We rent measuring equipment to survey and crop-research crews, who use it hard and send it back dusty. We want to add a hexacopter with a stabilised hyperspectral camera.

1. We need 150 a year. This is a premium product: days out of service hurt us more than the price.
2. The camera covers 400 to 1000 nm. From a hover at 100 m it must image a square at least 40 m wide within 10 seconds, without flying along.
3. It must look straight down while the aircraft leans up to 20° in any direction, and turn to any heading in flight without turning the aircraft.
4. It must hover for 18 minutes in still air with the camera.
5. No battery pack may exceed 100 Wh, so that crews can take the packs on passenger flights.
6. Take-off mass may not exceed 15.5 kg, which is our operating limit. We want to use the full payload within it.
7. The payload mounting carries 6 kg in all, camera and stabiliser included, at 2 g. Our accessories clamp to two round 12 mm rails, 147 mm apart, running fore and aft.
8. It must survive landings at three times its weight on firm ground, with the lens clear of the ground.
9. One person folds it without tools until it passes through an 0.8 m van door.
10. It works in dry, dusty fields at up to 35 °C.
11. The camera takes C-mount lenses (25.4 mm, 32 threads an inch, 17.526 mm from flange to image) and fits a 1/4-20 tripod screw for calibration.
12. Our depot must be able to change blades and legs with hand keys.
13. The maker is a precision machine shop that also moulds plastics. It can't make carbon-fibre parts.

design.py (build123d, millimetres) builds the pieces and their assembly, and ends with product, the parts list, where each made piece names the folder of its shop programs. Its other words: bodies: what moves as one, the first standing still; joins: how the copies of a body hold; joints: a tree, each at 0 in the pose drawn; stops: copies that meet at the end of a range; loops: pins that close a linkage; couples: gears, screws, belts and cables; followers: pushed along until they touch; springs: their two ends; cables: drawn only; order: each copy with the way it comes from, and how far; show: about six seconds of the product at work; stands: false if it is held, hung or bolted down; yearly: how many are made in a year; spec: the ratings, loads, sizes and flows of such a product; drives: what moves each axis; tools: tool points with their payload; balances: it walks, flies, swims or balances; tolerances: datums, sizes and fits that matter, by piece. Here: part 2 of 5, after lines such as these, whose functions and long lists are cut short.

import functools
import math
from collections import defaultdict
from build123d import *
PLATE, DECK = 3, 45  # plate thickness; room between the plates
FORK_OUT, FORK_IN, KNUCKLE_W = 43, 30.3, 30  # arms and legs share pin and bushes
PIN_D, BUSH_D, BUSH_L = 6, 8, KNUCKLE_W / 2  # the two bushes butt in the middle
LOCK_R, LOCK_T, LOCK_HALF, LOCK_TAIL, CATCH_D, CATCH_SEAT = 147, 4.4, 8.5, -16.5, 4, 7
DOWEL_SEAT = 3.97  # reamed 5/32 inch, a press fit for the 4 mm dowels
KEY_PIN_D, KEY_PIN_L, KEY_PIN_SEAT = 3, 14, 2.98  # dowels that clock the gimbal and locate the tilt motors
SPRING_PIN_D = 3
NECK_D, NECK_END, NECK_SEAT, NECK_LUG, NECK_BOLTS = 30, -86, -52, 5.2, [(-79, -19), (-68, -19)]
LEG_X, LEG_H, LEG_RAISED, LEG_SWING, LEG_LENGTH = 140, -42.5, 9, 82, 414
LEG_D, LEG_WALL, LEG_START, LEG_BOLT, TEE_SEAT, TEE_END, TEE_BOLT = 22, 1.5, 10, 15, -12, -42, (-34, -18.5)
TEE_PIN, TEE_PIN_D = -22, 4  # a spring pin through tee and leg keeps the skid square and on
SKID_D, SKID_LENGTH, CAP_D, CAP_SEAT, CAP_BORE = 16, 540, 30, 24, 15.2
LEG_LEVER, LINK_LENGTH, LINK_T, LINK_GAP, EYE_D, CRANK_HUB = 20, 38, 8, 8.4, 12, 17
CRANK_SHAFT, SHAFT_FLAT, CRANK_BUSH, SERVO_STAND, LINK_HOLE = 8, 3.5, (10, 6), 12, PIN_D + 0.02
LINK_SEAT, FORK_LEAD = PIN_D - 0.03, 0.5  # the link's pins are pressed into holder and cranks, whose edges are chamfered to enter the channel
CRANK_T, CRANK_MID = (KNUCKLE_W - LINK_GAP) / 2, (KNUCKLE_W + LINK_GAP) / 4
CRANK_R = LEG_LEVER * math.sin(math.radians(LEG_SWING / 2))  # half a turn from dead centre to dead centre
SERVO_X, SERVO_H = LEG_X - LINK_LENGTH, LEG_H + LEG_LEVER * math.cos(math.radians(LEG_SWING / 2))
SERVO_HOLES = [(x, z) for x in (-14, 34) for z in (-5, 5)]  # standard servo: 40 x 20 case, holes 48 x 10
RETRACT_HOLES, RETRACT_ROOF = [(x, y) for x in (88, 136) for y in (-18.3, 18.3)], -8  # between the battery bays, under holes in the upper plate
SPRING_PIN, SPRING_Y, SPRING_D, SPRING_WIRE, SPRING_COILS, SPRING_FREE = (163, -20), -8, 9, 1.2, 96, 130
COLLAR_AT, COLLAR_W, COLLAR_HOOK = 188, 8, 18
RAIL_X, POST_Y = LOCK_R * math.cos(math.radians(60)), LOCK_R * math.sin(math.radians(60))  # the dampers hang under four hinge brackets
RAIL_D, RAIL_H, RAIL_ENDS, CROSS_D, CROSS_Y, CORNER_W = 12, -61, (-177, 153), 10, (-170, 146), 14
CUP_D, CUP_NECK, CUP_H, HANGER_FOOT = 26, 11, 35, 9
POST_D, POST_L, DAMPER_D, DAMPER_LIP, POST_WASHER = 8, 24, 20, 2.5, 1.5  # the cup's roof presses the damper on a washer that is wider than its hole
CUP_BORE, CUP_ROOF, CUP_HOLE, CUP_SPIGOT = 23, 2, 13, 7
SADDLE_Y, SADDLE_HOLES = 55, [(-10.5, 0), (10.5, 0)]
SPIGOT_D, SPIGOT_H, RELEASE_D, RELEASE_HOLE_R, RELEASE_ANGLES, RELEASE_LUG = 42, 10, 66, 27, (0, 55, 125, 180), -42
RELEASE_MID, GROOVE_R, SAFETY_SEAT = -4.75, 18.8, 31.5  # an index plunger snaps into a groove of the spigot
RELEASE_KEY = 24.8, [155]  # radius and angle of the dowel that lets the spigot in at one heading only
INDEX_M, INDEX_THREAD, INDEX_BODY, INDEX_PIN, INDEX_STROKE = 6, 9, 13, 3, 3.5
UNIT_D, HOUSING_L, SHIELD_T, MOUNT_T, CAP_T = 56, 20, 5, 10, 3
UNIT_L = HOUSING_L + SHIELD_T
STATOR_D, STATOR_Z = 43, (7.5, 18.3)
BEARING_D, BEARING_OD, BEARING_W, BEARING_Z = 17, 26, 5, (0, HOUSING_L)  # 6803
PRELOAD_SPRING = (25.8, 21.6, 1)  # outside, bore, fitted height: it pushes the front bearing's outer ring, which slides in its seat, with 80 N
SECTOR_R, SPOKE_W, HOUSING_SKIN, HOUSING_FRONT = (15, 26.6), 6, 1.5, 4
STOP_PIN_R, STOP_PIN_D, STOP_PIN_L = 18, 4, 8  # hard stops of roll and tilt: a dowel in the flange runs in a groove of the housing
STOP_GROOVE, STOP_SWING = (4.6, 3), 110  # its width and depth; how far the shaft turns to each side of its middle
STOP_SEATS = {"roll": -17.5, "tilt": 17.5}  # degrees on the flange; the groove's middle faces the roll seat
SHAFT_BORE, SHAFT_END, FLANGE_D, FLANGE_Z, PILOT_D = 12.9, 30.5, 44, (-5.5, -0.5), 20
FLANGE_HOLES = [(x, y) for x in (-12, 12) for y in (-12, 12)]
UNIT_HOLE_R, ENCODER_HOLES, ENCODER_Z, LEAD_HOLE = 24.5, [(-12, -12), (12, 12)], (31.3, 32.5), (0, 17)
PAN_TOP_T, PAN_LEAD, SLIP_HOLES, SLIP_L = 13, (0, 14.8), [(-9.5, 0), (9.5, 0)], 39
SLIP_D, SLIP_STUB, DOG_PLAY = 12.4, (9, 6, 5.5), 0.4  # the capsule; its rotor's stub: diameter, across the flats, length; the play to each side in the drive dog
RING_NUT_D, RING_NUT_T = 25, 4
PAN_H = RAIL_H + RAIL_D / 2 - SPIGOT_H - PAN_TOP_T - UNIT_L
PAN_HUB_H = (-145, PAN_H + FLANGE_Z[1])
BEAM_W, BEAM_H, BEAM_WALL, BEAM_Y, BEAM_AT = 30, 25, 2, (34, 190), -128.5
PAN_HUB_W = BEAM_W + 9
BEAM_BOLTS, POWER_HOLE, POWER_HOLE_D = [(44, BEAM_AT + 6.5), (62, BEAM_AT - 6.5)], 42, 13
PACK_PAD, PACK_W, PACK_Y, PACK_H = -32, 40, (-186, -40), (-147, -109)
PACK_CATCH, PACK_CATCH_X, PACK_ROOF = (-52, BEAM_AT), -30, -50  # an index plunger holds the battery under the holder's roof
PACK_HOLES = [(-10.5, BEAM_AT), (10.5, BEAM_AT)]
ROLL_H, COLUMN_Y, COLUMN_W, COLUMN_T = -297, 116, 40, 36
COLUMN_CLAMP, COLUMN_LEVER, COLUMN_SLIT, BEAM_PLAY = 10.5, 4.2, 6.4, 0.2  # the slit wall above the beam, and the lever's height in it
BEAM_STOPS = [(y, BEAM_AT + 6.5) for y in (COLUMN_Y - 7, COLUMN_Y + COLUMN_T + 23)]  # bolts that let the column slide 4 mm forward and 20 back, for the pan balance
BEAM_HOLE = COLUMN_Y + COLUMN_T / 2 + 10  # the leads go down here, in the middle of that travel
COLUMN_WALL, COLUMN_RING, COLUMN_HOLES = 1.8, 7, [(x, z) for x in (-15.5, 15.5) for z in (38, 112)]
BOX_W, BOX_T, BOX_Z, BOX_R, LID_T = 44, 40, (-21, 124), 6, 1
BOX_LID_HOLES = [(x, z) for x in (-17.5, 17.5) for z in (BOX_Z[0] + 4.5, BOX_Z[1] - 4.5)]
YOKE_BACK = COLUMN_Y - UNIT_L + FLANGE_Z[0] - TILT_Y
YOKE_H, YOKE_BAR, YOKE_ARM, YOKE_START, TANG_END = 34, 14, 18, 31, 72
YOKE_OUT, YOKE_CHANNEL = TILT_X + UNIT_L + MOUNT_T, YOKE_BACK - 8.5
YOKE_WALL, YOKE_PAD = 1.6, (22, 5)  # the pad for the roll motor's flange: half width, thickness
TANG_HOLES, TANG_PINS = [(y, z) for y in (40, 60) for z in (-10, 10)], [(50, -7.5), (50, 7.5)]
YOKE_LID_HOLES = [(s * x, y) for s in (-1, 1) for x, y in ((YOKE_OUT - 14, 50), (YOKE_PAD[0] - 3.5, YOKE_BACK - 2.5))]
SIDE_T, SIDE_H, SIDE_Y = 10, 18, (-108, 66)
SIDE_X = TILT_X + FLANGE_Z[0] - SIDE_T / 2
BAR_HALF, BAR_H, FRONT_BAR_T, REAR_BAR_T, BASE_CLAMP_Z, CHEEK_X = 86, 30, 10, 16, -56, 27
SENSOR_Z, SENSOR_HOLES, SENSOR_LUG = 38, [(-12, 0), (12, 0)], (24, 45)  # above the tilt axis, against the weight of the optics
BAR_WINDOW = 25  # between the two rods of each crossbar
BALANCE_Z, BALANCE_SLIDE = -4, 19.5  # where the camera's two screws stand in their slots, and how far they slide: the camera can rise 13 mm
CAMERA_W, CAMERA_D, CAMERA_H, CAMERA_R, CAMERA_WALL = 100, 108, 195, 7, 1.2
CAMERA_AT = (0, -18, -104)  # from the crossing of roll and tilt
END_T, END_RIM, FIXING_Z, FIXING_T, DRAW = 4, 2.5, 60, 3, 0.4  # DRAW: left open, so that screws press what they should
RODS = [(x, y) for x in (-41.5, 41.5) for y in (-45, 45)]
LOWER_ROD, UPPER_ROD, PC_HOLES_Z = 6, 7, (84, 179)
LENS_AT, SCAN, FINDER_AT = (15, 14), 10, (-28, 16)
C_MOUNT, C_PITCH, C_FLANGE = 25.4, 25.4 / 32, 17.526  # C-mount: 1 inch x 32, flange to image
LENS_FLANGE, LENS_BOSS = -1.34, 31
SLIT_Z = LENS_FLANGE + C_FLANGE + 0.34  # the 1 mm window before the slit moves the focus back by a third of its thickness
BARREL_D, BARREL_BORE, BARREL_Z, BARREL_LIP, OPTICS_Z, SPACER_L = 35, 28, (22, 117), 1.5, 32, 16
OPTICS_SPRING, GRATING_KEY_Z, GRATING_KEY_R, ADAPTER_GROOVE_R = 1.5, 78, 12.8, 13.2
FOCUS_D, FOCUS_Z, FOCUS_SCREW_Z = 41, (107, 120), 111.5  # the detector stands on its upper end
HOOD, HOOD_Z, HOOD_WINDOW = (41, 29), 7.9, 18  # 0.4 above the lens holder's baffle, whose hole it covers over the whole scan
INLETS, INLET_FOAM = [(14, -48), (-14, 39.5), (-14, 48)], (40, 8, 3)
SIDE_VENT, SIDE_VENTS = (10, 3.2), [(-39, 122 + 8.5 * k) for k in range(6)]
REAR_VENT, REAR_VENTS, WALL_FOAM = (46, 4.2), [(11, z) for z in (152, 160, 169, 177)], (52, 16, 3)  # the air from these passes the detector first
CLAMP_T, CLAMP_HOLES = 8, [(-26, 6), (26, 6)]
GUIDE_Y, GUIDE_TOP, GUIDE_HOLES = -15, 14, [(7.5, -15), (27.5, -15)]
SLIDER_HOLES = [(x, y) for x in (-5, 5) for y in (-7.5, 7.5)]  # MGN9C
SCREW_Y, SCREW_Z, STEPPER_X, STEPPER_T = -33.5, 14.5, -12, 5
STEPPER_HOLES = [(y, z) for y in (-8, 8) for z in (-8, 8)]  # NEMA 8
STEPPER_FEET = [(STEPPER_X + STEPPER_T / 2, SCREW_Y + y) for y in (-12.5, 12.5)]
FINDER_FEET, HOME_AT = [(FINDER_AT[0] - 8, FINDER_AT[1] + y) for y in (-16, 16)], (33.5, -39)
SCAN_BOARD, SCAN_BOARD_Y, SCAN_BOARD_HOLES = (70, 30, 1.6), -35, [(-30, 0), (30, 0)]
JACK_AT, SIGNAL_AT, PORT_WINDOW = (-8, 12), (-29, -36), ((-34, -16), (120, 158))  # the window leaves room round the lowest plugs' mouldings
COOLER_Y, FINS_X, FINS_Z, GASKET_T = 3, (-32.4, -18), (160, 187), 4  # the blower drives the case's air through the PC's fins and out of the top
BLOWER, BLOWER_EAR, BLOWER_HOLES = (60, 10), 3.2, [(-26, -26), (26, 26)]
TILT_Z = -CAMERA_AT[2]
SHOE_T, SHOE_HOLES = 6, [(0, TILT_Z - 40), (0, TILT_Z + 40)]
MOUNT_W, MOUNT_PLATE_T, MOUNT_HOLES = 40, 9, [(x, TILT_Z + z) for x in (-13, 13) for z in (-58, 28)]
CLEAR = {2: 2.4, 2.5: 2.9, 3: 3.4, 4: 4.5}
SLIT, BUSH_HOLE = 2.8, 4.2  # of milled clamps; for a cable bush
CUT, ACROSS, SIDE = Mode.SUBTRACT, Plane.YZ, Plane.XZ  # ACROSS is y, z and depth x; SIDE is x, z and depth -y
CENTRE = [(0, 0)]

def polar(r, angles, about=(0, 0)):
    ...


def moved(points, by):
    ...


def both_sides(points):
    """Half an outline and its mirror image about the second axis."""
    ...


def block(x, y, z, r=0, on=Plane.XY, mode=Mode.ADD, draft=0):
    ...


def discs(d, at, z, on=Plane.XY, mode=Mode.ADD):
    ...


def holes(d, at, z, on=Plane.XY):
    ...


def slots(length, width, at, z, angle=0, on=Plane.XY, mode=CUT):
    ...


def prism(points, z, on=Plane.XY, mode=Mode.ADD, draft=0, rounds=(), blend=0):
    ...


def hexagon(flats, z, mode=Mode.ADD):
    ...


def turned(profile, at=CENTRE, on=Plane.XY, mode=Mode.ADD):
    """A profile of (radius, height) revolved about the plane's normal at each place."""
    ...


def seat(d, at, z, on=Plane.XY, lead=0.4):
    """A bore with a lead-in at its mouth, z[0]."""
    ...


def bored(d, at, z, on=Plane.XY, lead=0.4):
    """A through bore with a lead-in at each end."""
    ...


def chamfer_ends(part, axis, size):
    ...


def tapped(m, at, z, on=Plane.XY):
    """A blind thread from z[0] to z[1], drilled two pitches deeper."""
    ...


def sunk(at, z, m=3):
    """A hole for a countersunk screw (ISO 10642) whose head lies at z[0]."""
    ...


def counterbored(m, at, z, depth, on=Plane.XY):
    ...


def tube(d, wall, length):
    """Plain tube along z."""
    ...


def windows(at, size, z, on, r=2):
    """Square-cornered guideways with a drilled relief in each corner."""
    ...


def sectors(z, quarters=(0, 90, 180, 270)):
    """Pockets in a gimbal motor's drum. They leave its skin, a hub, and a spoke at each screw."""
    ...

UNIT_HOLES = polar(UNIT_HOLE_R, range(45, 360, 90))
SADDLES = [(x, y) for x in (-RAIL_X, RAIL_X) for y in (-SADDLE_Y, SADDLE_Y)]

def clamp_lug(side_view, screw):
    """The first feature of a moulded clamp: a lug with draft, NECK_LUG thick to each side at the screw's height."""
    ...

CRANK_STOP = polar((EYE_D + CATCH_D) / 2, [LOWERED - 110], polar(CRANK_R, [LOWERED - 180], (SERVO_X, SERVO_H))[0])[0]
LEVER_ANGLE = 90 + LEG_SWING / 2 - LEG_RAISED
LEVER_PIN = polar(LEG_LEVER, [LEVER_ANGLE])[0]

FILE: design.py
def make_retract_base():
    """In the hub's frame: a channel, open below. Its walls bear the leg's pivot and the crank shaft."""
    top, nose, low, half = -PLATE, SPRING_PIN[0] + 6, LEG_H - 9.5, FORK_OUT / 2
    with BuildPart() as part:
        prism([(81, top), (159, top), (159, -14, 3.2), (nose, -14, 4), (nose, -26, 5), (149, low, 7), (130, low, 7), (122, -45, 8), (100, -38, 8), (81, -38, 5)], FORK_OUT, SIDE)
        block((81, nose), FORK_IN, (RETRACT_ROOF, low), mode=CUT)
        block((86, 153), 28, (top, RETRACT_ROOF), 5.2, mode=CUT)
        for s in (-1, 1):
            for x, z in (((110, 131), (-40, -24)), ((92, 132), (-14, -5.5)), ((140, 157), (-35, -5.5))):
                block(x, z, (s * half, s * (half - 4.8)), 3.2, SIDE, CUT)
        bored(PIN_D, [(LEG_X, LEG_H)], FORK_OUT, SIDE)
        bored(CRANK_BUSH[0], [(SERVO_X, SERVO_H)], FORK_OUT, SIDE)
        holes(DOWEL_SEAT, [SPRING_PIN, CRANK_STOP], FORK_OUT, SIDE)
        holes(4, moved(SERVO_HOLES, (SERVO_X, SERVO_H)), (-half, 0), SIDE)
        tapped(3, RETRACT_HOLES, (top, top - 8))
    return part.part


def make_leg_holder():
    """From the pivot, x along the leg. The link lies in the slot of its ear."""
    boss, half, front, end, eye = 8, 14, 20, 44, EYE_D / 2
    heel = LEVER_ANGLE + math.degrees(math.acos((boss - eye) / LEG_LEVER))
    ear = polar(eye, (49, heel), LEVER_PIN) + polar(boss, [heel])
    with BuildPart() as part:
        prism([(0, -boss), (3, -boss, 5.5), (9, -half), (front, -half), (front, half), (2, half, 6), *ear], KNUCKLE_W, SIDE, rounds=[(0, 0, 2 * boss), (*LEVER_PIN, EYE_D)])
        chamfer_ends(part, Axis.Y, FORK_LEAD)
        block((-front, 0), LINK_GAP, 60, mode=CUT)
        discs(LEG_D + 3.5, CENTRE, (front, end), ACROSS)
        seat(LEG_D + 0.1, CENTRE, (end, LEG_START), ACROSS)
        bored(BUSH_D, CENTRE, KNUCKLE_W, SIDE)
        bored(LINK_SEAT, [LEVER_PIN], KNUCKLE_W, SIDE)
        holes(CLEAR[3], [(LEG_BOLT, 0)], 2 * half)
    return part.part


def make_servo_crank():
    """One on each side of the link; a set screw bears on the shaft's flat."""
    flank = math.degrees(math.acos((CRANK_HUB - EYE_D) / 2 / CRANK_R))
    with BuildPart() as part:
        prism(polar(CRANK_HUB / 2, (flank, -flank)) + polar(EYE_D / 2, (-flank, flank), (CRANK_R, 0)), (0, CRANK_T), rounds=[(0, 0, CRANK_HUB), (CRANK_R, 0, EYE_D)])
        chamfer_ends(part, Axis.Z, FORK_LEAD)
        bored(CRANK_SHAFT, CENTRE, (0, CRANK_T))
        bored(LINK_SEAT, [(CRANK_R, 0)], (0, CRANK_T))
        holes(4, [(0, CRANK_T / 2)], (-CRANK_HUB / 2, 0), SIDE)
    return part.part


def make_retract_link():
    """Bowed, to pass the crank shaft when the leg is up."""
    with BuildPart() as part:
        prism([(-3.8, 3.8), (6.5, 14, 8), (15, 14, 10), (33, 5.4, 10), (LINK_LENGTH, 5.4), (LINK_LENGTH, -5.4), (30.5, -5.4, 6), (16, 4.6, 4), (9.5, 4.6, 4), (4.5, -3)],
              (0, LINK_T), rounds=[(0, 0, EYE_D - 1), (LINK_LENGTH, 0, EYE_D - 1)])
        bored(LINK_HOLE, [(0, 0), (LINK_LENGTH, 0)], (0, LINK_T))
    return part.part


def make_leg_tube():
    with BuildPart() as part:
        tube(LEG_D, LEG_WALL, LEG_LENGTH + TEE_SEAT - LEG_START)
        holes(CLEAR[3], [(0, LEG_BOLT - LEG_START)], LEG_D, SIDE)
        holes(TEE_PIN_D + 0.1, [(0, LEG_LENGTH + TEE_PIN - LEG_START)], LEG_D + 1, ACROSS)
    return part.part


def make_spring_collar():
    """A slit ring on the leg, with a lug for the spring's hook. z lies along the leg."""
    with BuildPart() as part:
        prism(both_sides([(6, -22, 2), (6, -5), (3, 5), (3, COLLAR_HOOK + 4.5, 2)]), COLLAR_W, rounds=[(0, 0, LEG_D + 6)], blend=3.2)
        holes(LEG_D + 0.05, CENTRE, COLLAR_W)
        block(SLIT, (-23, 0), COLLAR_W, mode=CUT)
        holes(3, [(COLLAR_HOOK, 0)], 8, ACROSS)
        holes(CLEAR[3], [(-17.5, 0)], (-6, 0), ACROSS)
        holes(3, [(-17.5, 0)], (0, 6), ACROSS)
    return part.part


SPRING_FROM = Vector(SPRING_PIN[0], SPRING_Y, SPRING_PIN[1])
SPRING_TO = (Pos(LEG_X, 0, LEG_H) * Rot(0, -LEG_RAISED, 0) * Pos(COLLAR_AT, SPRING_Y, COLLAR_HOOK)).position
SPRING_HOOK = CATCH_D / 2 + 0.3  # from a pin's axis to the first coil
SPRING_FITTED = (SPRING_TO - SPRING_FROM).length - 2 * SPRING_HOOK


def make_leg_spring():
    with BuildPart() as part:
        turned([(SPRING_D / 2 - SPRING_WIRE, 0), (SPRING_D / 2, 0), (SPRING_D / 2, SPRING_FITTED), (SPRING_D / 2 - SPRING_WIRE, SPRING_FITTED)])
    return part.part


def make_skid_tee(drilled=True):
    """From the skid's axis, x along the leg. The slit socket clamps the leg, and the pin bears the twist of a landing on one cap."""
    socket, sleeve, half = LEG_D / 2 + 2.5, SKID_D / 2 + 2.5, 32
    end = [(0, half), (sleeve + 0.4, half), (sleeve + 1.2, half - 0.8), (sleeve + 1.2, half - 6), (sleeve, half - 7.2)]  # a collar
    with BuildPart() as part:
        clamp_lug([(TEE_END + 1.5, -9), (TEE_END + 1.7, TEE_BOLT[1] - 5.5, 3), (TEE_BOLT[0] + 6, TEE_BOLT[1] - 5.5, 4), (TEE_SEAT - 5, -9)], TEE_BOLT[1])
        turned(end + [(r, -y) for r, y in reversed(end)], on=SIDE)
        turned([(0, TEE_END), (socket, TEE_END), (socket, TEE_SEAT), (sleeve - 1, -2), (0, -2)], on=ACROSS)
        for s in (-1, 1):
            block((TEE_BOLT[0] + s * 3.5, TEE_BOLT[0] + s * 5.3), (-NECK_LUG - 2.6, -4), (-10, TEE_BOLT[1] - 2.5), draft=0.7)  # keep the nut from turning
        holes(SKID_D + 0.2, CENTRE, 2 * half, SIDE)
        seat(LEG_D + 0.05, CENTRE, (TEE_END, TEE_SEAT), ACROSS, 0.5)
        turned([(0, TEE_SEAT), (9.4, TEE_SEAT), (6.5, -2), (0, -2)], on=ACROSS, mode=CUT)
        prism([(-0.9, 0), (0.9, 0), (1.15, -25), (-1.15, -25)], (TEE_END, TEE_SEAT - 3), ACROSS, CUT)
        holes(CLEAR[4], [TEE_BOLT], 3 * NECK_LUG, SIDE)
        if drilled:
            holes(TEE_PIN_D, [(TEE_PIN, 0)], 2 * socket + 1, SIDE)
    return part.part


def make_skid_tube():
    with BuildPart() as part:
        tube(SKID_D, 1, SKID_LENGTH)
    return part.part


def make_skid_cap():
    """A ribbed rubber ball, from the skid's end; it is stretched by a twentieth over the tube."""
    r, bore = CAP_D / 2, CAP_BORE / 2
    with BuildPart() as part:
        turned([(0, 0), (bore, 0), (bore, -CAP_SEAT), (11, -CAP_SEAT, 1), (r - 1.2, -18, 1), (r - 2.4, -16.5), (r - 0.3, -15, 1), (r, -10, 1), (r - 1.6, -8.5),
                (r, -7, 1), (r, 0, 8), (9, 8, 8), (0, 8.5)])
    return part.part


# Payload rails

def make_damper_post():
    """From the plate's underside. Its screw clamps washer and post, metal on metal."""
    neck, r = DAMPER_LIP - CUP_NECK, POST_D / 2
    with BuildPart() as part:
        turned([(2.25, 0), (6.5, 0), (7, -0.5), (7, neck), (r, neck), (r, 0.4 - POST_L), (r - 0.4, -POST_L), (2.25, -POST_L)])
    return part.part


def make_damper_cup():
    """From the plate's underside. It hangs on the damper and is pinned to the rail's hanger."""
    r, inner, roof = CUP_D / 2, CUP_BORE / 2, -CUP_NECK - CUP_ROOF
    with BuildPart() as part:
        turned([(CUP_HOLE / 2, -CUP_NECK), (r - 1, -CUP_NECK), (r, -CUP_NECK - 1), (r, -CUP_H + 0.4), (r - 0.4, -CUP_H),
                (inner + 0.3, -CUP_H), (inner, -CUP_H + 0.3), (inner, roof), (CUP_HOLE / 2, roof)])
        holes(SPRING_PIN_D, [(0, CUP_SPIGOT / 2 - CUP_H)], CUP_D, SIDE)
    return part.part


HANGER_TOP = -PLATE - CUP_H - RAIL_H


def make_rail_hanger():
    """From the rail's axis. Its hollow spigot closes the cup."""
    r, spigot, rim = 9, CUP_BORE / 2 - 0.03, HANGER_TOP + CUP_SPIGOT
    with BuildPart() as part:
        turned([(0, HANGER_TOP + 1), (r, HANGER_TOP + 1), (r, rim), (spigot - 0.4, rim), (spigot, rim - 0.4), (spigot, HANGER_TOP), (CUP_D / 2, HANGER_TOP), (CUP_D / 2, HANGER_TOP - 1.2),
                (5, HANGER_TOP - 1.2), (5, HANGER_FOOT), (r, HANGER_FOOT), (r, -HANGER_FOOT + 1), (r - 1, -HANGER_FOOT), (0, -HANGER_FOOT)])
        holes(RAIL_D + 0.1, CENTRE, 2 * r, SIDE)
        holes(SPRING_PIN_D + 0.1, [(0, HANGER_TOP + CUP_SPIGOT / 2)], CUP_D, SIDE)
        holes(CLEAR[4], CENTRE, (-HANGER_FOOT, 0))
        tapped(4, CENTRE, (0, 17.5))
    return part.part


def make_rail():
    with BuildPart() as part:
        tube(RAIL_D, 1, RAIL_ENDS[1] - RAIL_ENDS[0])
        holes(CLEAR[4], [(0, y - RAIL_ENDS[0]) for y in (-POST_Y, POST_Y)], RAIL_D, SIDE)
    return part.part


def make_cross_tube():
    with BuildPart() as part:
        tube(CROSS_D, 1, 2 * RAIL_X - CORNER_W - 2)
    return part.part


def make_rail_corner():
    """z lies along the rail, x along the cross tube."""
    with BuildPart() as part:
        prism([(-7.5, -7.5, 7.4), (20, -7.5, 1), (20, 7.5, 1), (-7.5, 7.5, 7.4)], CORNER_W)
        seat(RAIL_D + 0.1, CENTRE, (CORNER_W / 2, -CORNER_W / 2))
        seat(CROSS_D + 0.1, CENTRE, (20, CORNER_W / 2 + 1), ACROSS)
    return part.part


def make_rail_saddle():
    """Draws the rail up against the gimbal plate. z lies along the rail."""
    top = RAIL_D / 2 - 0.3
    with BuildPart() as part:
        prism(both_sides([(7, -9, 5), (14.5, -2, 2), (14.5, top)]), 10)
        slots(2 * RAIL_D, RAIL_D, [(0, RAIL_D / 2)], 10, 90)
        holes(3, SADDLE_HOLES, (-top, 10), SIDE)
    return part.part


def make_gimbal_plate():
    tip = RAIL_X + 16
    half = [(26, -44, 20), (RAIL_X - 16, -SADDLE_Y - 9, 8), (tip, -SADDLE_Y - 9, 5), (tip, -SADDLE_Y + 9, 5), (56, -26, 20)]
    with BuildPart() as part:
        prism(both_sides(half + [(x, -y, r) for x, y, r in reversed(half)]), (0, PLATE))
        holes(36, CENTRE, (0, PLATE))
        block(24, (SAFETY_SEAT + 6, 50), (0, PLATE), 3.2, mode=CUT)  # for the index plunger's spanner
        holes(CLEAR[3], [p for at in SADDLES for p in moved(SADDLE_HOLES, at)] + polar(RELEASE_HOLE_R, RELEASE_ANGLES), (0, PLATE))
    return part.part


def make_release_ring():
    """The quick release: a slit ring that clamps the gimbal's spigot."""
    lug = 8.5
    with BuildPart() as part:
        prism(both_sides([(lug, RELEASE_LUG - 6, 2), (lug, 0)]), (-SPIGOT_H + 0.5, 0), rounds=[(0, 0, RELEASE_D)], blend=5.2)
        block(RELEASE_D, (SAFETY_SEAT, RELEASE_D), (-SPIGOT_H, 0), mode=CUT)
        seat(SPIGOT_D + 0.05, CENTRE, (-SPIGOT_H + 0.5, 0))
        holes(INDEX_M, [(0, RELEASE_MID)], (-SAFETY_SEAT, 0), SIDE)
        holes(KEY_PIN_SEAT, polar(*RELEASE_KEY), (-SPIGOT_H, 0))
        block(SLIT, (RELEASE_LUG - 7, 0), (-SPIGOT_H, 0), mode=CUT)
        holes(3, polar(RELEASE_HOLE_R, RELEASE_ANGLES), (-SPIGOT_H, 0))
        holes(8, polar(RELEASE_HOLE_R, (17, 38, 72, 108, 197, 218, 239, 301, 322, 343)), (-SPIGOT_H, 0))  # for lightness
        holes(CLEAR[4], [(RELEASE_LUG, RELEASE_MID)], (0, lug), ACROSS)
        holes(4, [(RELEASE_LUG, RELEASE_MID)], (-lug, 0), ACROSS)
    return part.part


# Gimbal motor unit

SHOULDER_R, LEAD = 11.8, 0.4  # touches a bearing's outer ring only; lead-in chamfer


def make_motor_housing(pocketed=True):
    """The stator sits on four spokes. The preload spring lies on the lip behind the bearing's seat. The ends of the groove in its front are the hard stops."""
    r, seat_r, stator_r, lip, floor = UNIT_D / 2, BEARING_OD / 2, STATOR_D / 2, PRELOAD_SPRING[1] / 2, BEARING_Z[0] + BEARING_W + PRELOAD_SPRING[2]
    width, depth = STOP_GROOVE
    half_arc = STOP_SWING - math.degrees((width - STOP_PIN_D) / 2 / STOP_PIN_R)
    with BuildPart() as part:
        turned([(seat_r + LEAD, 0), (r - 1, 0), (r, 1), (r, HOUSING_L - LEAD), (r - LEAD, HOUSING_L), (stator_r + LEAD, HOUSING_L), (stator_r, HOUSING_L - LEAD),
                (stator_r, STATOR_Z[0]), (19.5, STATOR_Z[0]), (19.5, floor + 1), (lip, floor + 1), (lip, floor), (seat_r, floor), (seat_r, LEAD)])
        if pocketed:
            sectors((HOUSING_FRONT, HOUSING_L))
            with BuildSketch() as groove:
                with BuildLine() as track:
                    CenterArc((0, 0), STOP_PIN_R, STOP_SEATS["roll"] - half_arc, 2 * half_arc)
                SlotArc(track.edge(), width)
            extrude(groove.sketch, depth, dir=(0, 0, 1), mode=CUT)
        tapped(2.5, UNIT_HOLES, (HOUSING_L, HOUSING_L - 10))
    return part.part


def make_motor_shaft():
    """Hollow, with the output flange at one end and an M17 x 1 thread at the other, whose nut clamps both inner rings and the rotor."""
    r, bore, flange, pilot, (face, back) = BEARING_D / 2, SHAFT_BORE / 2, FLANGE_D / 2, PILOT_D / 2 - 0.02, FLANGE_Z
    relief = (UNIT_L - 1, UNIT_L + 1)
    with BuildPart() as part:
        turned([(bore + LEAD, face - 1.5), (pilot - LEAD, face - 1.5), (pilot, face - 1.5 + LEAD), (pilot, face), (flange - LEAD, face), (flange, face + LEAD), (flange, back),
                (9.9, back), (9.9, BEARING_Z[0]), (r, BEARING_Z[0]), (r, relief[0]), (r - 0.75, relief[0]), (r - 0.75, relief[1]), (r, relief[1]),
                (r, SHAFT_END - 0.7), (r - 0.7, SHAFT_END), (bore, SHAFT_END), (bore, face - 1.5 + LEAD)])
        holes(3, FLANGE_HOLES, FLANGE_Z)
        holes(DOWEL_SEAT, polar(STOP_PIN_R, STOP_SEATS.values()), FLANGE_Z)
    return part.part


def make_end_shield(pocketed=True):
    """Carries the rear bearing; a pilot on each face centres the housing and the link."""
    r, seat_r, pilot, front, rear = UNIT_D / 2, BEARING_OD / 2, STATOR_D / 2 - 0.02, HOUSING_L - 1.3, UNIT_L + 1
    with BuildPart() as part:
        turned([(SHOULDER_R, front), (pilot - LEAD, front), (pilot, front + LEAD), (pilot, HOUSING_L), (r - LEAD, HOUSING_L), (r, HOUSING_L + LEAD), (r, UNIT_L - LEAD),
                (r - LEAD, UNIT_L), (pilot, UNIT_L), (pilot, rear - LEAD), (pilot - LEAD, rear), (seat_r + LEAD, rear), (seat_r, rear - LEAD), (seat_r, HOUSING_L), (SHOULDER_R, HOUSING_L)])
        if pocketed:
            sectors((rear, HOUSING_L + HOUSING_SKIN), (0, 180, 270))
        holes(CLEAR[2.5], UNIT_HOLES, (HOUSING_L, UNIT_L))
        holes(2, ENCODER_HOLES, (front, rear))
        holes(BUSH_HOLE, [LEAD_HOLE], (front, rear))
    return part.part


def make_ring_nut():
    """M17 x 1, with holes for a pin spanner. It fits inside the shield's bore, and its step touches the inner ring only."""
    r, thread_r = RING_NUT_D / 2, BEARING_D / 2
    with BuildPart() as part:
        turned([(thread_r, 0), (9.9, 0), (9.9, 0.5), (r, 0.5), (r, RING_NUT_T - LEAD), (r - LEAD, RING_NUT_T), (thread_r, RING_NUT_T)])
        holes(1.6, polar(10.5, range(0, 360, 90)), (RING_NUT_T, 1.5))
    return part.part


def make_end_cap():
    """Closes the tilt motors and the pan hub; its middle is sunk."""
    r = UNIT_D / 2
    with BuildPart() as part:
        turned([(0, 0), (r, 0), (r, CAP_T - 1), (r - 1, CAP_T), (17, CAP_T), (17, CAP_T - 1.2), (0, CAP_T - 1.2)])
        holes(CLEAR[2.5], UNIT_HOLES, (0, CAP_T))
    return part.part

def make_pan_top():
    """Closes the pan motor, centres the slip ring and has the spigot of the quick release, whose chamfer pushes the index pin back."""
    r, room, spigot, top = UNIT_D / 2, STATOR_D / 2, SPIGOT_D / 2, PAN_TOP_T + SPIGOT_H
    low, high, pilot = top + RELEASE_MID - 1.8, top + RELEASE_MID + 1.8, SLIP_D / 2 + 0.05
    with BuildPart() as part:
        turned([(room + LEAD, 0), (r - LEAD, 0), (r, LEAD), (r, PAN_TOP_T - LEAD), (r - LEAD, PAN_TOP_T), (spigot, PAN_TOP_T),
                (spigot, low), (GROOVE_R, low), (GROOVE_R, high), (spigot, high), (spigot, top - 2.4), (spigot - 2.4, top),
                (pilot + LEAD, top), (pilot, top - LEAD), (pilot, top - 4), (17, top - 4), (17, 9.7), (room, 9.7), (room, LEAD)])
        counterbored(2.5, UNIT_HOLES, (PAN_TOP_T, 0), 2.7)
        seat(KEY_PIN_D + 0.1, polar(*RELEASE_KEY), (PAN_TOP_T, PAN_TOP_T - 5))
        holes(2, SLIP_HOLES, (top, top - 4))
        holes(BUSH_HOLE, [PAN_LEAD], (top, top - 4))
    return part.part


SLIP_END = UNIT_L + PAN_TOP_T + SPIGOT_H - SLIP_L - 0.5  # where the rotor's stub begins


def make_drive_dog():
    """Glued in the pan shaft from its flange end. Its fork turns the slip ring's rotor loosely, so that the capsule bears no load and lifts out."""
    r, gap, end, tip = SHAFT_BORE / 2 - 0.1, SLIP_STUB[1] / 2 + DOG_PLAY, FLANGE_Z[0] - 1.5, SLIP_END - 0.5
    with BuildPart() as part:
        turned([(gap, end - 1.2), (r + 1.5, end - 1.2), (r + 1.5, end), (r, end), (r, tip - 0.5), (r - 0.5, tip), (gap, tip)])
        prism(both_sides([(gap, SLIP_END - SLIP_STUB[2] - 1), (gap, tip - 1), (gap + 1, tip)]), SHAFT_BORE, SIDE, CUT)
    return part.part


# Gimbal links

def make_pan_hub():
    """In the hub's frame: a drum with a pad for the battery in front and a channel for the beam behind."""
    (low, top), web = PAN_HUB_H, PAN_H + FLANGE_Z[0]
    half, back, shoulder = PAN_HUB_W / 2, 72, BEAM_AT + BEAM_H / 2 + 4
    with BuildPart() as part:
        prism(both_sides([(half, PACK_PAD, 2), (half, back, 4)]), (low, shoulder), rounds=[(0, 0, UNIT_D)], blend=5.2)
        discs(UNIT_D, CENTRE, (shoulder, top))
        seat(FLANGE_D + 0.5, CENTRE, (top, web))
        holes(PILOT_D, CENTRE, (web, web - 4))
        seat(STATOR_D, CENTRE, (low, web - 4))
        sectors((low, web - 4))
        block(BEAM_W + 0.2, (BEAM_Y[0] - 3.5, back + 10), (BEAM_AT - BEAM_H / 2, shoulder), 3.2, mode=CUT)
        holes(CLEAR[3], FLANGE_HOLES, (web, web - 4))
        tapped(2.5, UNIT_HOLES, (low, low + 7))
        holes(10, [(0, BEAM_AT)], (-BEAM_Y[0], 0), SIDE)  # cable ways
        holes(7, [(0, BEAM_AT)], (-PACK_PAD, 0), SIDE)
        holes(POWER_HOLE_D, [(0, POWER_HOLE)], (low, BEAM_AT))
        holes(4, PACK_HOLES, (-PACK_PAD, -PACK_PAD - 12), SIDE)
        holes(CLEAR[3], BEAM_BOLTS, (0, half), ACROSS)
        holes(3, BEAM_BOLTS, (-half, 0), ACROSS)
    return part.part


def make_pack_holder():
    """In the hub's frame: a tray for the gimbal's battery, whose rear end slides under a roof."""
    (low, top), front, wall = PACK_H, -112, 2.4
    with BuildPart() as part:
        block(PACK_W + 4.2, (front, PACK_PAD), (low - wall, top + wall))
        prism([(front - 1, low + 12), (-72, low + 12, 6), (-58, top + wall + 1), (front - 1, top + wall + 1)], PACK_W + 6, ACROSS, CUT)
        discs(2 * INDEX_M + 1, [PACK_CATCH], (PACK_CATCH_X, 0), ACROSS)
        block(PACK_W + 0.2, (front - 10, PACK_ROOF), (low, top + wall), 5.2, mode=CUT)
        block(PACK_W + 0.2, (PACK_ROOF - 11, PACK_Y[1]), (low - wall, top + 0.3), 5.2, mode=CUT)
        counterbored(4, PACK_HOLES, (-PACK_Y[1], -PACK_PAD), 4.2, SIDE)
        holes(7, [(0, BEAM_AT)], (-PACK_Y[1], -PACK_PAD), SIDE)
        holes(9.5, [(x, BEAM_AT + z) for x in (-11, 0, 11) for z in (-10.5, 10.5)], (-PACK_Y[1], -PACK_PAD), SIDE)  # for lightness
        block(26, (front + 10, PACK_ROOF - 21), (low - wall, low), 5.2, mode=CUT)
        holes(INDEX_M, [PACK_CATCH], (PACK_CATCH_X, 0), ACROSS)
    return part.part


def make_pan_beam():
    """In the hub's frame."""
    with BuildPart() as part:
        section = Plane.XZ.shift_origin((0, 0, BEAM_AT))
        block(BEAM_W, BEAM_H, (-BEAM_Y[0], -BEAM_Y[1]), 3.5, section)
        block(BEAM_W - 2 * BEAM_WALL, BEAM_H - 2 * BEAM_WALL, (-BEAM_Y[0], -BEAM_Y[1]), 3.5 - BEAM_WALL, section, CUT)
        holes(CLEAR[3], BEAM_BOLTS + BEAM_STOPS, BEAM_W, ACROSS)
        for d, y in ((POWER_HOLE_D, POWER_HOLE), (16, BEAM_HOLE)):
            holes(d, [(0, y)], (BEAM_AT - BEAM_H / 2, BEAM_AT))  # cable way
    return part.part


def make_beam_plug():
    with BuildPart() as part:
        block(BEAM_W, BEAM_H, (0, 3), 3.5)
        turned([(0, 3), (7, 3), (7, 8), (6, 9), (0, 9)])
        block(BEAM_W - 2 * BEAM_WALL - 0.3, BEAM_H - 2 * BEAM_WALL - 0.3, (-6, 0), 1.5)
        block(BEAM_W - 8, BEAM_H - 8, (-6, 0), 1, mode=CUT)
    return part.part


COLUMN_BEAM = BEAM_AT - ROLL_H
COLUMN_ROOF = COLUMN_BEAM + (BEAM_H + BEAM_PLAY) / 2
COLUMN_HOLLOW = COLUMN_ROOF - BEAM_H - BEAM_PLAY - 3  # where the pocket ends, under the beam


def make_column():
    """From the roll axis, z backward from its front face, y up. Its slit head clamps the beam; it is hollowed from the back, which the controller's box closes."""
    half, top, lever = COLUMN_W / 2, COLUMN_ROOF + COLUMN_CLAMP, [(COLUMN_ROOF + COLUMN_LEVER, COLUMN_T / 2)]
    room, (_, low), (x, high) = COLUMN_W - 2 * COLUMN_WALL, COLUMN_HOLES[0], COLUMN_HOLES[-1]
    with BuildPart() as part:
        prism(both_sides([(half, 0), (half, top, 1.5)]), (0, COLUMN_T), rounds=[(0, 0, UNIT_D)], blend=10)
        block(BEAM_W + BEAM_PLAY, (COLUMN_ROOF - BEAM_H - BEAM_PLAY, COLUMN_ROOF), (0, COLUMN_T), 3.2, mode=CUT)
        block(COLUMN_SLIT, (COLUMN_BEAM, top), (0, COLUMN_T), mode=CUT)
        seat(STATOR_D, CENTRE, (0, COLUMN_RING))
        holes(UNIT_D - 2 * COLUMN_WALL, CENTRE, (COLUMN_RING, COLUMN_T))
        block(room, (0, low - 3.2), (COLUMN_RING, COLUMN_T), 5.2, mode=CUT)
        for width, y in ((2 * x - 6.4, (UNIT_D / 2 - 2, high + 10)), (room, (low + 3.2, high - 3.2)), (room, (high + 3.2, COLUMN_HOLLOW))):
            block(width, y, (COLUMN_WALL, COLUMN_T), 5.2, mode=CUT)
        holes(CLEAR[2.5], UNIT_HOLES, (0, COLUMN_RING))
        holes(6.2, polar(UNIT_HOLE_R - 0.5, range(45, 360, 90)), (COLUMN_RING, COLUMN_T))  # room for the screws' heads
        tapped(3, COLUMN_HOLES, (COLUMN_T, COLUMN_T - 8))
        holes(24, [(0, COLUMN_T / 2)], (-top, -COLUMN_HOLLOW + 1), SIDE)
        holes(CLEAR[4], lever, (-half, 0), ACROSS)
        holes(4, lever, (0, half), ACROSS)
    return part.part


BOX_FLOOR, BOX_LEAD, BOX_BOARD, BOX_BOARD_HOLES = 3, 13.6, (24, 96), [(0, 38), (0, 82)]


def make_controller_box():
    """Holds the gimbal's controller; its flange closes the column's back. Same axes as the column."""
    (low, top), floor, wall, boss = BOX_Z, BOX_FLOOR, 1.4, 7.5
    inner = BOX_W / 2 - wall
    half = [(BOX_W / 2 - boss, low + wall, 5.2), (BOX_W / 2 - boss, low + boss, 0.8), (inner, low + boss, 5.2), (inner, top - boss, 5.2), (BOX_W / 2 - boss, top - boss, 0.8), (BOX_W / 2 - boss, top - wall, 5.2)]
    with BuildPart() as part:
        prism(both_sides([(BOX_W / 2, 0), (BOX_W / 2, top), (COLUMN_W / 2, top + 10, 10), (COLUMN_W / 2, COLUMN_HOLLOW + 2, 2)]), (0, 1.2), rounds=[(0, 0, UNIT_D)], blend=10)
        block(BOX_W, BOX_Z, (0, BOX_T), BOX_R)
        prism(both_sides(half), (floor, BOX_T), mode=CUT)
        holes(CLEAR[3], COLUMN_HOLES, (0, floor))
        holes(2.5, BOX_BOARD_HOLES, (0, floor))
        for width, y in ((38, (-11, 33)), (38, (43, 78)), (38, (86, 107)), (20, (96, 120))):
            block(width, y, (0, floor), 5.2, mode=CUT)  # cable ways
        tapped(2.5, BOX_LID_HOLES, (BOX_T, BOX_T - 8))
        holes(BUSH_HOLE, [(0, BOX_LEAD)], (-low, -low - 5), SIDE)
    return part.part


def make_controller_lid():
    with BuildPart() as part:
        block(BOX_W, BOX_Z, (0, LID_T), BOX_R)
        holes(CLEAR[2.5], BOX_LID_HOLES, (0, LID_T))
        slots(24, 2.5, [(0, y) for y in range(70, 101, 6)], (0, LID_T))  # vents
    return part.part


def yoke_outline(z):
    inner, rebate = YOKE_OUT - YOKE_ARM, YOKE_OUT - MOUNT_T
    half = [(YOKE_OUT, YOKE_BACK, 40), (YOKE_OUT, TANG_END), (rebate, TANG_END, 5.2), (rebate, YOKE_START), (inner, YOKE_START, 2), (inner, YOKE_BACK - YOKE_BAR, 24)]
    prism(both_sides(half), z)


def make_yoke():
    """From the crossing of roll and tilt. A channel, which leads the cables to both tilt motors; the bonded lid closes it to a box that is stiff in torsion."""
    top, wall, (pad, thick), rebate = YOKE_H / 2, YOKE_WALL, YOKE_PAD, YOKE_OUT - MOUNT_T
    out, back, inner, front = YOKE_OUT - wall, YOKE_BACK - wall, YOKE_OUT - YOKE_ARM + wall, YOKE_BACK - YOKE_BAR + wall
    with BuildPart() as part:
        yoke_outline(YOKE_H)
        half = [(pad, YOKE_BACK - thick), (pad + 6, back, 6), (out, back, 40 - wall), (out, TANG_END - 10), (rebate, TANG_END - 10), (rebate, TANG_END - 2), (inner, TANG_END + 4, 6), (inner, front, 24 + wall)]
        prism(both_sides(half), (wall - top, top), mode=CUT)
        holes(PILOT_D, CENTRE, (-YOKE_BACK, -YOKE_BACK + 2), SIDE)
        holes(12, CENTRE, (-YOKE_BACK, thick + 3 - YOKE_BACK), SIDE)
        holes(CLEAR[3], FLANGE_HOLES, (thick - YOKE_BACK, -YOKE_BACK), SIDE)
        holes(6.2, FLANGE_HOLES, (YOKE_BAR - YOKE_BACK, -front), SIDE)  # for the screws and their key
        holes(BUSH_HOLE, [(0, YOKE_CHANNEL)], (-top, wall - top))  # the trigger lead comes in here
        holes(3, TANG_HOLES, 2 * YOKE_OUT, ACROSS)
        holes(KEY_PIN_SEAT, TANG_PINS, 2 * YOKE_OUT, ACROSS)
        tapped(2, YOKE_LID_HOLES, (top, top - 6))
    return part.part


def make_yoke_lid():
    with BuildPart() as part:
        yoke_outline((0, LID_T))
        holes(CLEAR[2], YOKE_LID_HOLES, (0, LID_T))
    return part.part


def make_yoke_eye():
    """Carries a tilt motor; its tang lies in the yoke's rebate and has a groove for the lead. z points outward."""
    half = YOKE_H / 2
    with BuildPart() as part:
        prism([(0, -half), (TANG_END - 0.2, -half), (TANG_END - 0.2, half), (0, half)], (0, MOUNT_T), rounds=[(0, 0, UNIT_D)], blend=12)
        prism([(TANG_END - 0.2, 0, 5.5), (TANG_END - 0.2, MOUNT_T), (-UNIT_D, MOUNT_T), (-UNIT_D, 0)], UNIT_D, SIDE, Mode.INTERSECT)
        seat(STATOR_D, CENTRE, (0, MOUNT_T))
        sectors((0, MOUNT_T))
        block((0, TANG_END), 7, (0, 8), mode=CUT)
        holes(CLEAR[2.5], UNIT_HOLES, (0, MOUNT_T))
        counterbored(3, TANG_HOLES, (MOUNT_T, 0), 3.2)
        seat(KEY_PIN_D + 0.02, TANG_PINS, (MOUNT_T, 0))
    return part.part


def make_side_arm():
    """x runs fore and aft from the tilt axis, z inward from the motor's flange."""
    with BuildPart() as part:
        prism([(SIDE_Y[0], -SIDE_H / 2, 1), (SIDE_Y[1], -SIDE_H / 2, 1), (SIDE_Y[1], SIDE_H / 2, 1), (SIDE_Y[0], SIDE_H / 2, 1)], (0, SIDE_T), rounds=[(0, 0, FLANGE_D)], blend=5.2)
        seat(PILOT_D, CENTRE, (0, SIDE_T))
        slots(64, 12.5, [(-56, 0)], (0, SIDE_T))
        holes(12.5, [(-97, 0)], (2, SIDE_T))  # for lightness
        holes(9.5, polar(16, (0, 90, 180, 270)), (2, SIDE_T))
        counterbored(3, FLANGE_HOLES, (SIDE_T, 0), 3)
    return part.part


GUIDEWAYS = {SIDE_X: 0.1, -SIDE_X: 1.3}  # place and side play: one arm locates the bars; the other floats, so that the motors' bearings aren't strained


def guideways(z):
    for x, play in GUIDEWAYS.items():
        windows([(x, 0)], (SIDE_T + play, SIDE_H + 0.1), z, Plane.XY)


def make_front_bar():
    """Slides on the side arms; the shoe's lever slides up and down in its slot, as the camera screw does in the rear bar's. z points forward, y up."""
    boss = 8
    with BuildPart() as part:
        block(2 * BAR_HALF, BAR_H, (0, FRONT_BAR_T), 3)
        for s in (-1, 1):
            block((s * (BAR_HALF - 20), s * BAR_HALF), BAR_H, (-boss, 0), 3)
        guideways((-boss, FRONT_BAR_T))
        slots(BALANCE_SLIDE + 4.5, 4.5, CENTRE, (0, FRONT_BAR_T), 90)
        for s in (-1, 1):
            block((s * 8, s * 65), BAR_WINDOW, (0, FRONT_BAR_T), 5.2, mode=CUT)
        holes(4, [(x, 1) for x in GUIDEWAYS], (BAR_H / 2, 0), SIDE)
    return part.part


def make_rear_bar():
    """Slides on the side arms and clamps the camera plate in its groove. z points forward, y up."""
    lug, top = SENSOR_LUG
    half = [(CHEEK_X, BASE_CLAMP_Z - 8, 4), (CHEEK_X, -BAR_H / 2, 8), (BAR_HALF, -BAR_H / 2, 3), (BAR_HALF, BAR_H / 2, 3), (lug, BAR_H / 2, 8), (lug, top, 2)]
    with BuildPart() as part:
        prism(both_sides(half), (0, REAR_BAR_T))
        block(MOUNT_W + 0.1, (BASE_CLAMP_Z - 10, top), (REAR_BAR_T - MOUNT_PLATE_T + 1, REAR_BAR_T), mode=CUT)
        guideways((0, REAR_BAR_T))
        for s in (-1, 1):
            block((s * 23.5, s * 66), BAR_WINDOW, (0, REAR_BAR_T), 5.2, mode=CUT)
            block((s * 7, s * 17.5), 26, (2, REAR_BAR_T), 3.2, mode=CUT)
        for y in ((BASE_CLAMP_Z - 4, -16), (16, SENSOR_Z - 4)):
            block(35, y, (0, REAR_BAR_T), 5.2, mode=CUT)
        slots(BALANCE_SLIDE + 6.6, 6.6, CENTRE, (0, REAR_BAR_T), 90)  # for the 1/4-20 camera screw
        holes(3, moved(SENSOR_HOLES, (0, SENSOR_Z)), (0, REAR_BAR_T))
        holes(4, [(x, REAR_BAR_T / 2) for x in GUIDEWAYS], (BAR_H / 2, 0), SIDE)
        holes(4, [(BASE_CLAMP_Z, REAR_BAR_T - 4)], (0, CHEEK_X), ACROSS)
    return part.part


SHOE_SPACER = CAMERA_AT[1] - CAMERA_D / 2 - SHOE_T - SIDE_Y[0] - FRONT_BAR_T


def make_shoe_spacer():
    with BuildPart() as part:
        turned([(2.25, 0), (7.5, 0), (8, 0.5), (8, SHOE_SPACER - 0.5), (7.5, SHOE_SPACER), (2.25, SHOE_SPACER)])
    return part.part


# Camera

def make_shoe_rail():
    """On the camera's front: y up, z away from the camera."""
    with BuildPart() as part:
        block(18, (TILT_Z - 50, TILT_Z + 50), (0, SHOE_T), 3)
        slots(24, 7, [(0, TILT_Z - 20), (0, TILT_Z + 20)], (0, SHOE_T), 90)
        counterbored(3, SHOE_HOLES, (SHOE_T, 0), 1)
        holes(4, [(0, TILT_Z + BALANCE_Z)], (0, SHOE_T))
    return part.part


def make_camera_plate():
    """On the camera's back: y up, z away from the camera. The middle hole is 1/4-20 UNC."""
    with BuildPart() as part:
        block(MOUNT_W, (TILT_Z - 74, TILT_Z + 38), (0, MOUNT_PLATE_T), 4)
        for width, y in ((32, (-50, -12)), (32, (4, 22)), (15, (-70, -40)), (15, (10, 34))):
            block(width, (TILT_Z + y[0], TILT_Z + y[1]), (0, MOUNT_PLATE_T), 5.2, mode=CUT)
        counterbored(3, MOUNT_HOLES, (MOUNT_PLATE_T, 0), 4)
        holes(6.35, [(0, TILT_Z + BALANCE_Z)], (0, MOUNT_PLATE_T))
    return part.part


def make_camera_sleeve():
    z = (END_RIM, CAMERA_H - END_RIM)
    with BuildPart() as part:
        block(CAMERA_W, CAMERA_D, z, CAMERA_R)
        block(CAMERA_W - 2 * CAMERA_WALL, CAMERA_D - 2 * CAMERA_WALL, z, CAMERA_R - CAMERA_WALL, mode=CUT)
        block(*PORT_WINDOW, (0, CAMERA_D), 2.2, SIDE, CUT)
        slots(*SIDE_VENT, SIDE_VENTS, (0, CAMERA_W), on=ACROSS)
        slots(*REAR_VENT, REAR_VENTS, (0, -CAMERA_D), on=SIDE)
        holes(4.2, SHOE_HOLES, (0, CAMERA_D), SIDE)
        holes(4.2, MOUNT_HOLES, (0, -CAMERA_D), SIDE)
    return part.part


def camera_end():
    """An end plate with a step that centres the sleeve."""
    step = 2 * CAMERA_WALL + 0.6
    block(CAMERA_W, CAMERA_D, (0, END_RIM), CAMERA_R)
    block(CAMERA_W - step, CAMERA_D - step, (END_RIM, END_T), CAMERA_R - CAMERA_WALL)
    sunk(RODS, (0, END_T))


def make_camera_base():
    """The ends of the lens window are the scan's hard stops."""
    with BuildPart() as part:
        camera_end()
        slots(LENS_BOSS + SCAN, LENS_BOSS + 0.6, [LENS_AT], (0, END_T))
        holes(19, [FINDER_AT], (0, END_T))
        holes(24.2, [FINDER_AT], (0, 2))
        slots(34, 4.2, INLETS, (0, END_T))
        for x, y in (((-45, -14), (-39, -5)), ((9, 36), (35, 50))):
            block(x, y, (1.5, END_T), 5.2, mode=CUT)  # for the tilt balance
        sunk(GUIDE_HOLES, (0, END_T), 4)
        counterbored(2, STEPPER_FEET + FINDER_FEET + [HOME_AT], (0, END_T), 2)
    return part.part


def make_camera_top():
    """Drawn outside down; fitted turned over about y."""
    flip = lambda points: [(-x, y) for x, y in points]
    with BuildPart() as part:
        camera_end()
        slots(BLOWER[0] - 4, 4.6, flip([(sum(FINS_X) / 2 + x, COOLER_Y) for x in (-3.1, 3.1)]), (0, END_T), 90)  # the air's outlet
        holes(8.2, flip([JACK_AT, SIGNAL_AT]), (0, END_T))
    return part.part


def make_lower_rod():
    """Hexagon bar: it is the nut that draws an upper rod, held square, down on the fixing plate."""
    length = FIXING_Z - END_T
    with BuildPart() as part:
        hexagon(LOWER_ROD, (0, length))
        tapped(3, CENTRE, (0, 8))
        tapped(3, CENTRE, (length, length - 8))
    return part.part


def make_upper_rod():
    """Square, with cross holes for the PC board. It stops short of the top, which its screw draws down on the sleeve."""
    start = FIXING_Z + FIXING_T
    length = CAMERA_H - END_T - DRAW - start
    with BuildPart() as part:
        block(UPPER_ROD, UPPER_ROD, (0, length))
        tapped(3, CENTRE, (0, 8))
        tapped(3, CENTRE, (length, length - 8))
        holes(2.5, [(0, z - start) for z in PC_HOLES_Z], UPPER_ROD, ACROSS)
    return part.part


def make_fixing_plate():
    """Stands clear of the sleeve's nuts."""
    w, d = CAMERA_W / 2 - 3, CAMERA_D / 2 - 3.5
    with BuildPart() as part:
        block(2 * w, 2 * d, (0, FIXING_T), 5)
        holes(BARREL_D + 1, [LENS_AT], (0, FIXING_T))
        for x, y in (((-42, -20), (-14, 36)), ((-24, 24), (-44, -21)), ((-30, 32), (39, 46))):
            block(x, y, (0, FIXING_T), 3, mode=CUT)
        holes(CLEAR[3], RODS + moved(CLAMP_HOLES, LENS_AT) + moved(SCAN_BOARD_HOLES, (0, SCAN_BOARD_Y)), (0, FIXING_T))
    return part.part


def make_barrel_clamp():
    with BuildPart() as part:
        prism(both_sides([(6.5, -30, 2), (6.5, 0), (31, 0, 4), (31, 12, 4)]), (0, CLAMP_T), rounds=[(0, 0, BARREL_D + 8)], blend=3.2)
        seat(BARREL_D + 0.05, CENTRE, (CLAMP_T, 0))
        block(SLIT, (-31, 0), (0, CLAMP_T), mode=CUT)
        holes(CLEAR[3], CLAMP_HOLES, (0, CLAMP_T))
        holes(CLEAR[3], [(-25.5, CLAMP_T / 2)], (0, 6.5), ACROSS)
        holes(3, [(-25.5, CLAMP_T / 2)], (-6.5, 0), ACROSS)
    return part.part


BARREL_SCREW_Z = BARREL_Z[0] + 5


def make_spectrograph_barrel():
    """The optics go in from below, against a wave spring. The upper set screw is the grating's key."""
    (low, top), r, inner = BARREL_Z, BARREL_D / 2, BARREL_BORE / 2
    with BuildPart() as part:
        turned([(inner + LEAD, low), (r - LEAD, low), (r, low + LEAD), (r, top - 0.5), (r - 0.5, top), (11, top), (11, top - BARREL_LIP), (inner, top - BARREL_LIP), (inner, low + LEAD)])
        holes(3, [(0, BARREL_SCREW_Z)], BARREL_D, ACROSS)
        holes(3, [(0, GRATING_KEY_Z)], (0, r), ACROSS)
    return part.part


def make_focus_sleeve():
    """Its nose is a C-mount thread for the detector. It turns on the barrel to square the sensor with the spectrum, slides 1 mm each way to focus, and is then locked."""
    (low, top), r, inner, nose, roof = FOCUS_Z, FOCUS_D / 2, BARREL_D / 2 + 0.025, C_MOUNT / 2, BARREL_Z[1] + 1
    with BuildPart() as part:
        turned([(inner + LEAD, low), (r - LEAD, low), (r, low + LEAD), (r, top - 0.5), (r - 0.5, top), (nose - 0.7, top), (nose - 0.7, top + 1.5), (nose, top + 1.5),
                (nose, top + 4.4), (nose - 0.6, top + 5), (9, top + 5), (9, roof), (inner, roof), (inner, low + LEAD)])
        holes(3, [(0, FOCUS_SCREW_Z)], (0, r), ACROSS)
        holes(3, [(0, FOCUS_SCREW_Z)], (-r, 0), SIDE)
    return part.part


ADAPTER_NOSE, ADAPTER_FLANGE = 22, BARREL_Z[0] - 2.5


def make_slit_adapter():
    """Holds the slit in the lens's image plane and the optics against their spring. The set screws stand in its groove, so that it turns to square the slit before they lock it."""
    low, spigot, nose, r = BARREL_Z[0], BARREL_BORE / 2 - 0.02, ADAPTER_NOSE / 2, BARREL_D / 2
    under, over = BARREL_SCREW_Z - 1.55, BARREL_SCREW_Z + 1.55
    with BuildPart() as part:
        turned([(5.5, SLIT_Z), (nose - 0.5, SLIT_Z), (nose, SLIT_Z + 0.5), (nose, ADAPTER_FLANGE), (r - LEAD, ADAPTER_FLANGE), (r, ADAPTER_FLANGE + LEAD), (r, low), (spigot, low),
                (spigot, under), (ADAPTER_GROOVE_R, under), (ADAPTER_GROOVE_R, over), (spigot, over),
                (spigot, OPTICS_Z - LEAD), (spigot - LEAD, OPTICS_Z), (nose, OPTICS_Z), (nose, low), (5.5, low)])
    return part.part


def make_slit_hood():
    """With its window it seals the slit from dust; its flange and the lens holder's baffle shut out stray light."""
    nose, window = ADAPTER_NOSE + 0.3, HOOD_WINDOW + 0.3
    with BuildPart() as part:
        block(*HOOD, (HOOD_Z, HOOD_Z + 1.6), 6)
        discs(nose + 4, CENTRE, (HOOD_Z, ADAPTER_FLANGE))
        holes(HOOD_WINDOW - 2, CENTRE, (HOOD_Z, ADAPTER_FLANGE))
        holes(window, CENTRE, (HOOD_Z + 1.2, ADAPTER_FLANGE))
        seat(nose, CENTRE, (ADAPTER_FLANGE, SLIT_Z - 0.8))
    return part.part


def make_optics_spacer():
    r = BARREL_BORE / 2 - 0.03
    with BuildPart() as part:
        turned([(12, 0), (r - 0.3, 0), (r, 0.3), (r, SPACER_L - 0.3), (r - 0.3, SPACER_L), (12, SPACER_L)])
    return part.part


def make_lens_holder():
    """In the camera's frame: a C-mount boss under a light baffle, a deck on the slider, and a lug for the nut."""
    (x, y), under, deck = LENS_AT, END_T + 0.5, GUIDE_TOP + 3.5
    with BuildPart() as part:
        discs(LENS_BOSS, [LENS_AT], (LENS_FLANGE, under))
        block((x - 27, x + 27), (GUIDE_Y + 10.5, y + 19), (under, under + 3), 3)
        block((x - 10, x + 10), (GUIDE_Y + 10.5, GUIDE_Y + 14), (under, deck))
        block((x - 10, x + 10), (SCREW_Y - 7, GUIDE_Y + 14), (GUIDE_TOP, deck))
        block((x - 10, x + 10), (SCREW_Y - 7, GUIDE_Y - 11.5), (SCREW_Z - 6.5, SCREW_Z + 6.5))
        holes(C_MOUNT, [LENS_AT], (LENS_FLANGE, under + 3))
        holes(CLEAR[3], moved(SLIDER_HOLES, (x, GUIDE_Y)), (GUIDE_TOP, deck))
        holes(8.1, [(SCREW_Y, SCREW_Z)], (x - 10, x + 10), ACROSS)
    return part.part


def make_stepper_bracket():
    """x across, y up from the motor's axis, z along it."""
    foot = END_T - SCREW_Z
    with BuildPart() as part:
        prism(both_sides([(15, foot), (15, 11.5, 3)]), (0, STEPPER_T))
        seat(15.1, CENTRE, (0, STEPPER_T))
        holes(CLEAR[2], STEPPER_HOLES, (0, STEPPER_T))
        tapped(2, [(y - SCREW_Y, STEPPER_T / 2) for _, y in STEPPER_FEET], (-foot, -foot - 6), SIDE)
    return part.part


def make_scan_board():
    with BuildPart() as part:
        block(SCAN_BOARD[0], SCAN_BOARD[1], (0, SCAN_BOARD[2]), 2)
        holes(3.2, SCAN_BOARD_HOLES, (0, SCAN_BOARD[2]))
    return part.part


# Bought parts, drawn to their sizes

@functools.cache
def make_screw(standard, m, length):
    r, key = m / 2, {2: 1.5, 2.5: 1.5, 3: 2, 4: 2.5}.get(m, 2)
    shank = [(0, -length), (r - 0.12 * m, -length), (r, -length + 0.12 * m)]
    if standard == "ISO4762":
        head, top, key = {2: 1.9, 2.5: 2.25, 3: 2.75, 4: 3.5}[m], m, {2: 1.5, 2.5: 2, 3: 2.5, 4: 3}[m]
        profile = shank + [(r, 0), (head, 0), (head, 0.9 * m), (head - 0.08 * m, m), (0, m)]
    elif standard == "ISO7380":
        head, top = {2.5: (2.35, 1.4), 3: (2.85, 1.65), 4: (3.8, 2.2)}[m]
        profile = shank + [(r, 0), (head, 0), (head, 0.15 * top), (0.8 * head, 0.62 * top), (0.45 * head, top), (0, top)]
    elif standard == "ISO10642":
        top, profile = 0, shank + [(r, -0.62 * m), (1.12 * m, 0), (0, 0)]
    elif standard == "TAPPING":
        top, profile = 2.4, [(0, -length), (0.3, -length), (r, -length + 2.3), (r, 0), (2.75, 0), (2.75, 1.4), (1.8, 2.4), (0, 2.4)]
    else:
        top, key, profile = 0, m / 2, shank + [(r, 0), (0, 0)]
    with BuildPart() as part:
        turned(profile)
        if standard != "ROD":
            hexagon(key, (top - 0.33 * m, top), CUT)
    return part.part


def make_ring(d, bore, z):
    with BuildPart() as part:
        discs(d, CENTRE, z)
        if bore:
            holes(bore, CENTRE, z)
    return part.part


def make_dowel(d, length, bore=0):
    """Solid, or hollow for a spring pin, whose slot is left off."""
    r, inner, lead = d / 2, bore / 2, 0.3
    with BuildPart() as part:
        turned([(inner, 0), (r - lead, 0), (r, lead), (r, length - lead), (r - lead, length), (inner, length)])
    return part.part


def make_bush(d, bore, length, flange=None):
    """From its chamfered nose. flange: its diameter and thickness."""
    r, inner, (rim, thick) = d / 2, bore / 2, flange or (d, 0)
    collar = [(r, length), (rim / 2, length)] if flange else []
    with BuildPart() as part:
        turned([(inner, 0), (r - 0.3, 0), (r, 0.3), *collar, (rim / 2, length + thick), (inner + 0.3, length + thick), (inner, length + thick - 0.3)])
    return part.part


def make_flanged(fastener):
    """An M3 screw or nut with a flange on its bearing face."""
    with BuildPart() as part:
        add(fastener)
        turned([(2, 0), (3.5, 0), (3.5, 0.4), (2, 1)])
    return part.part
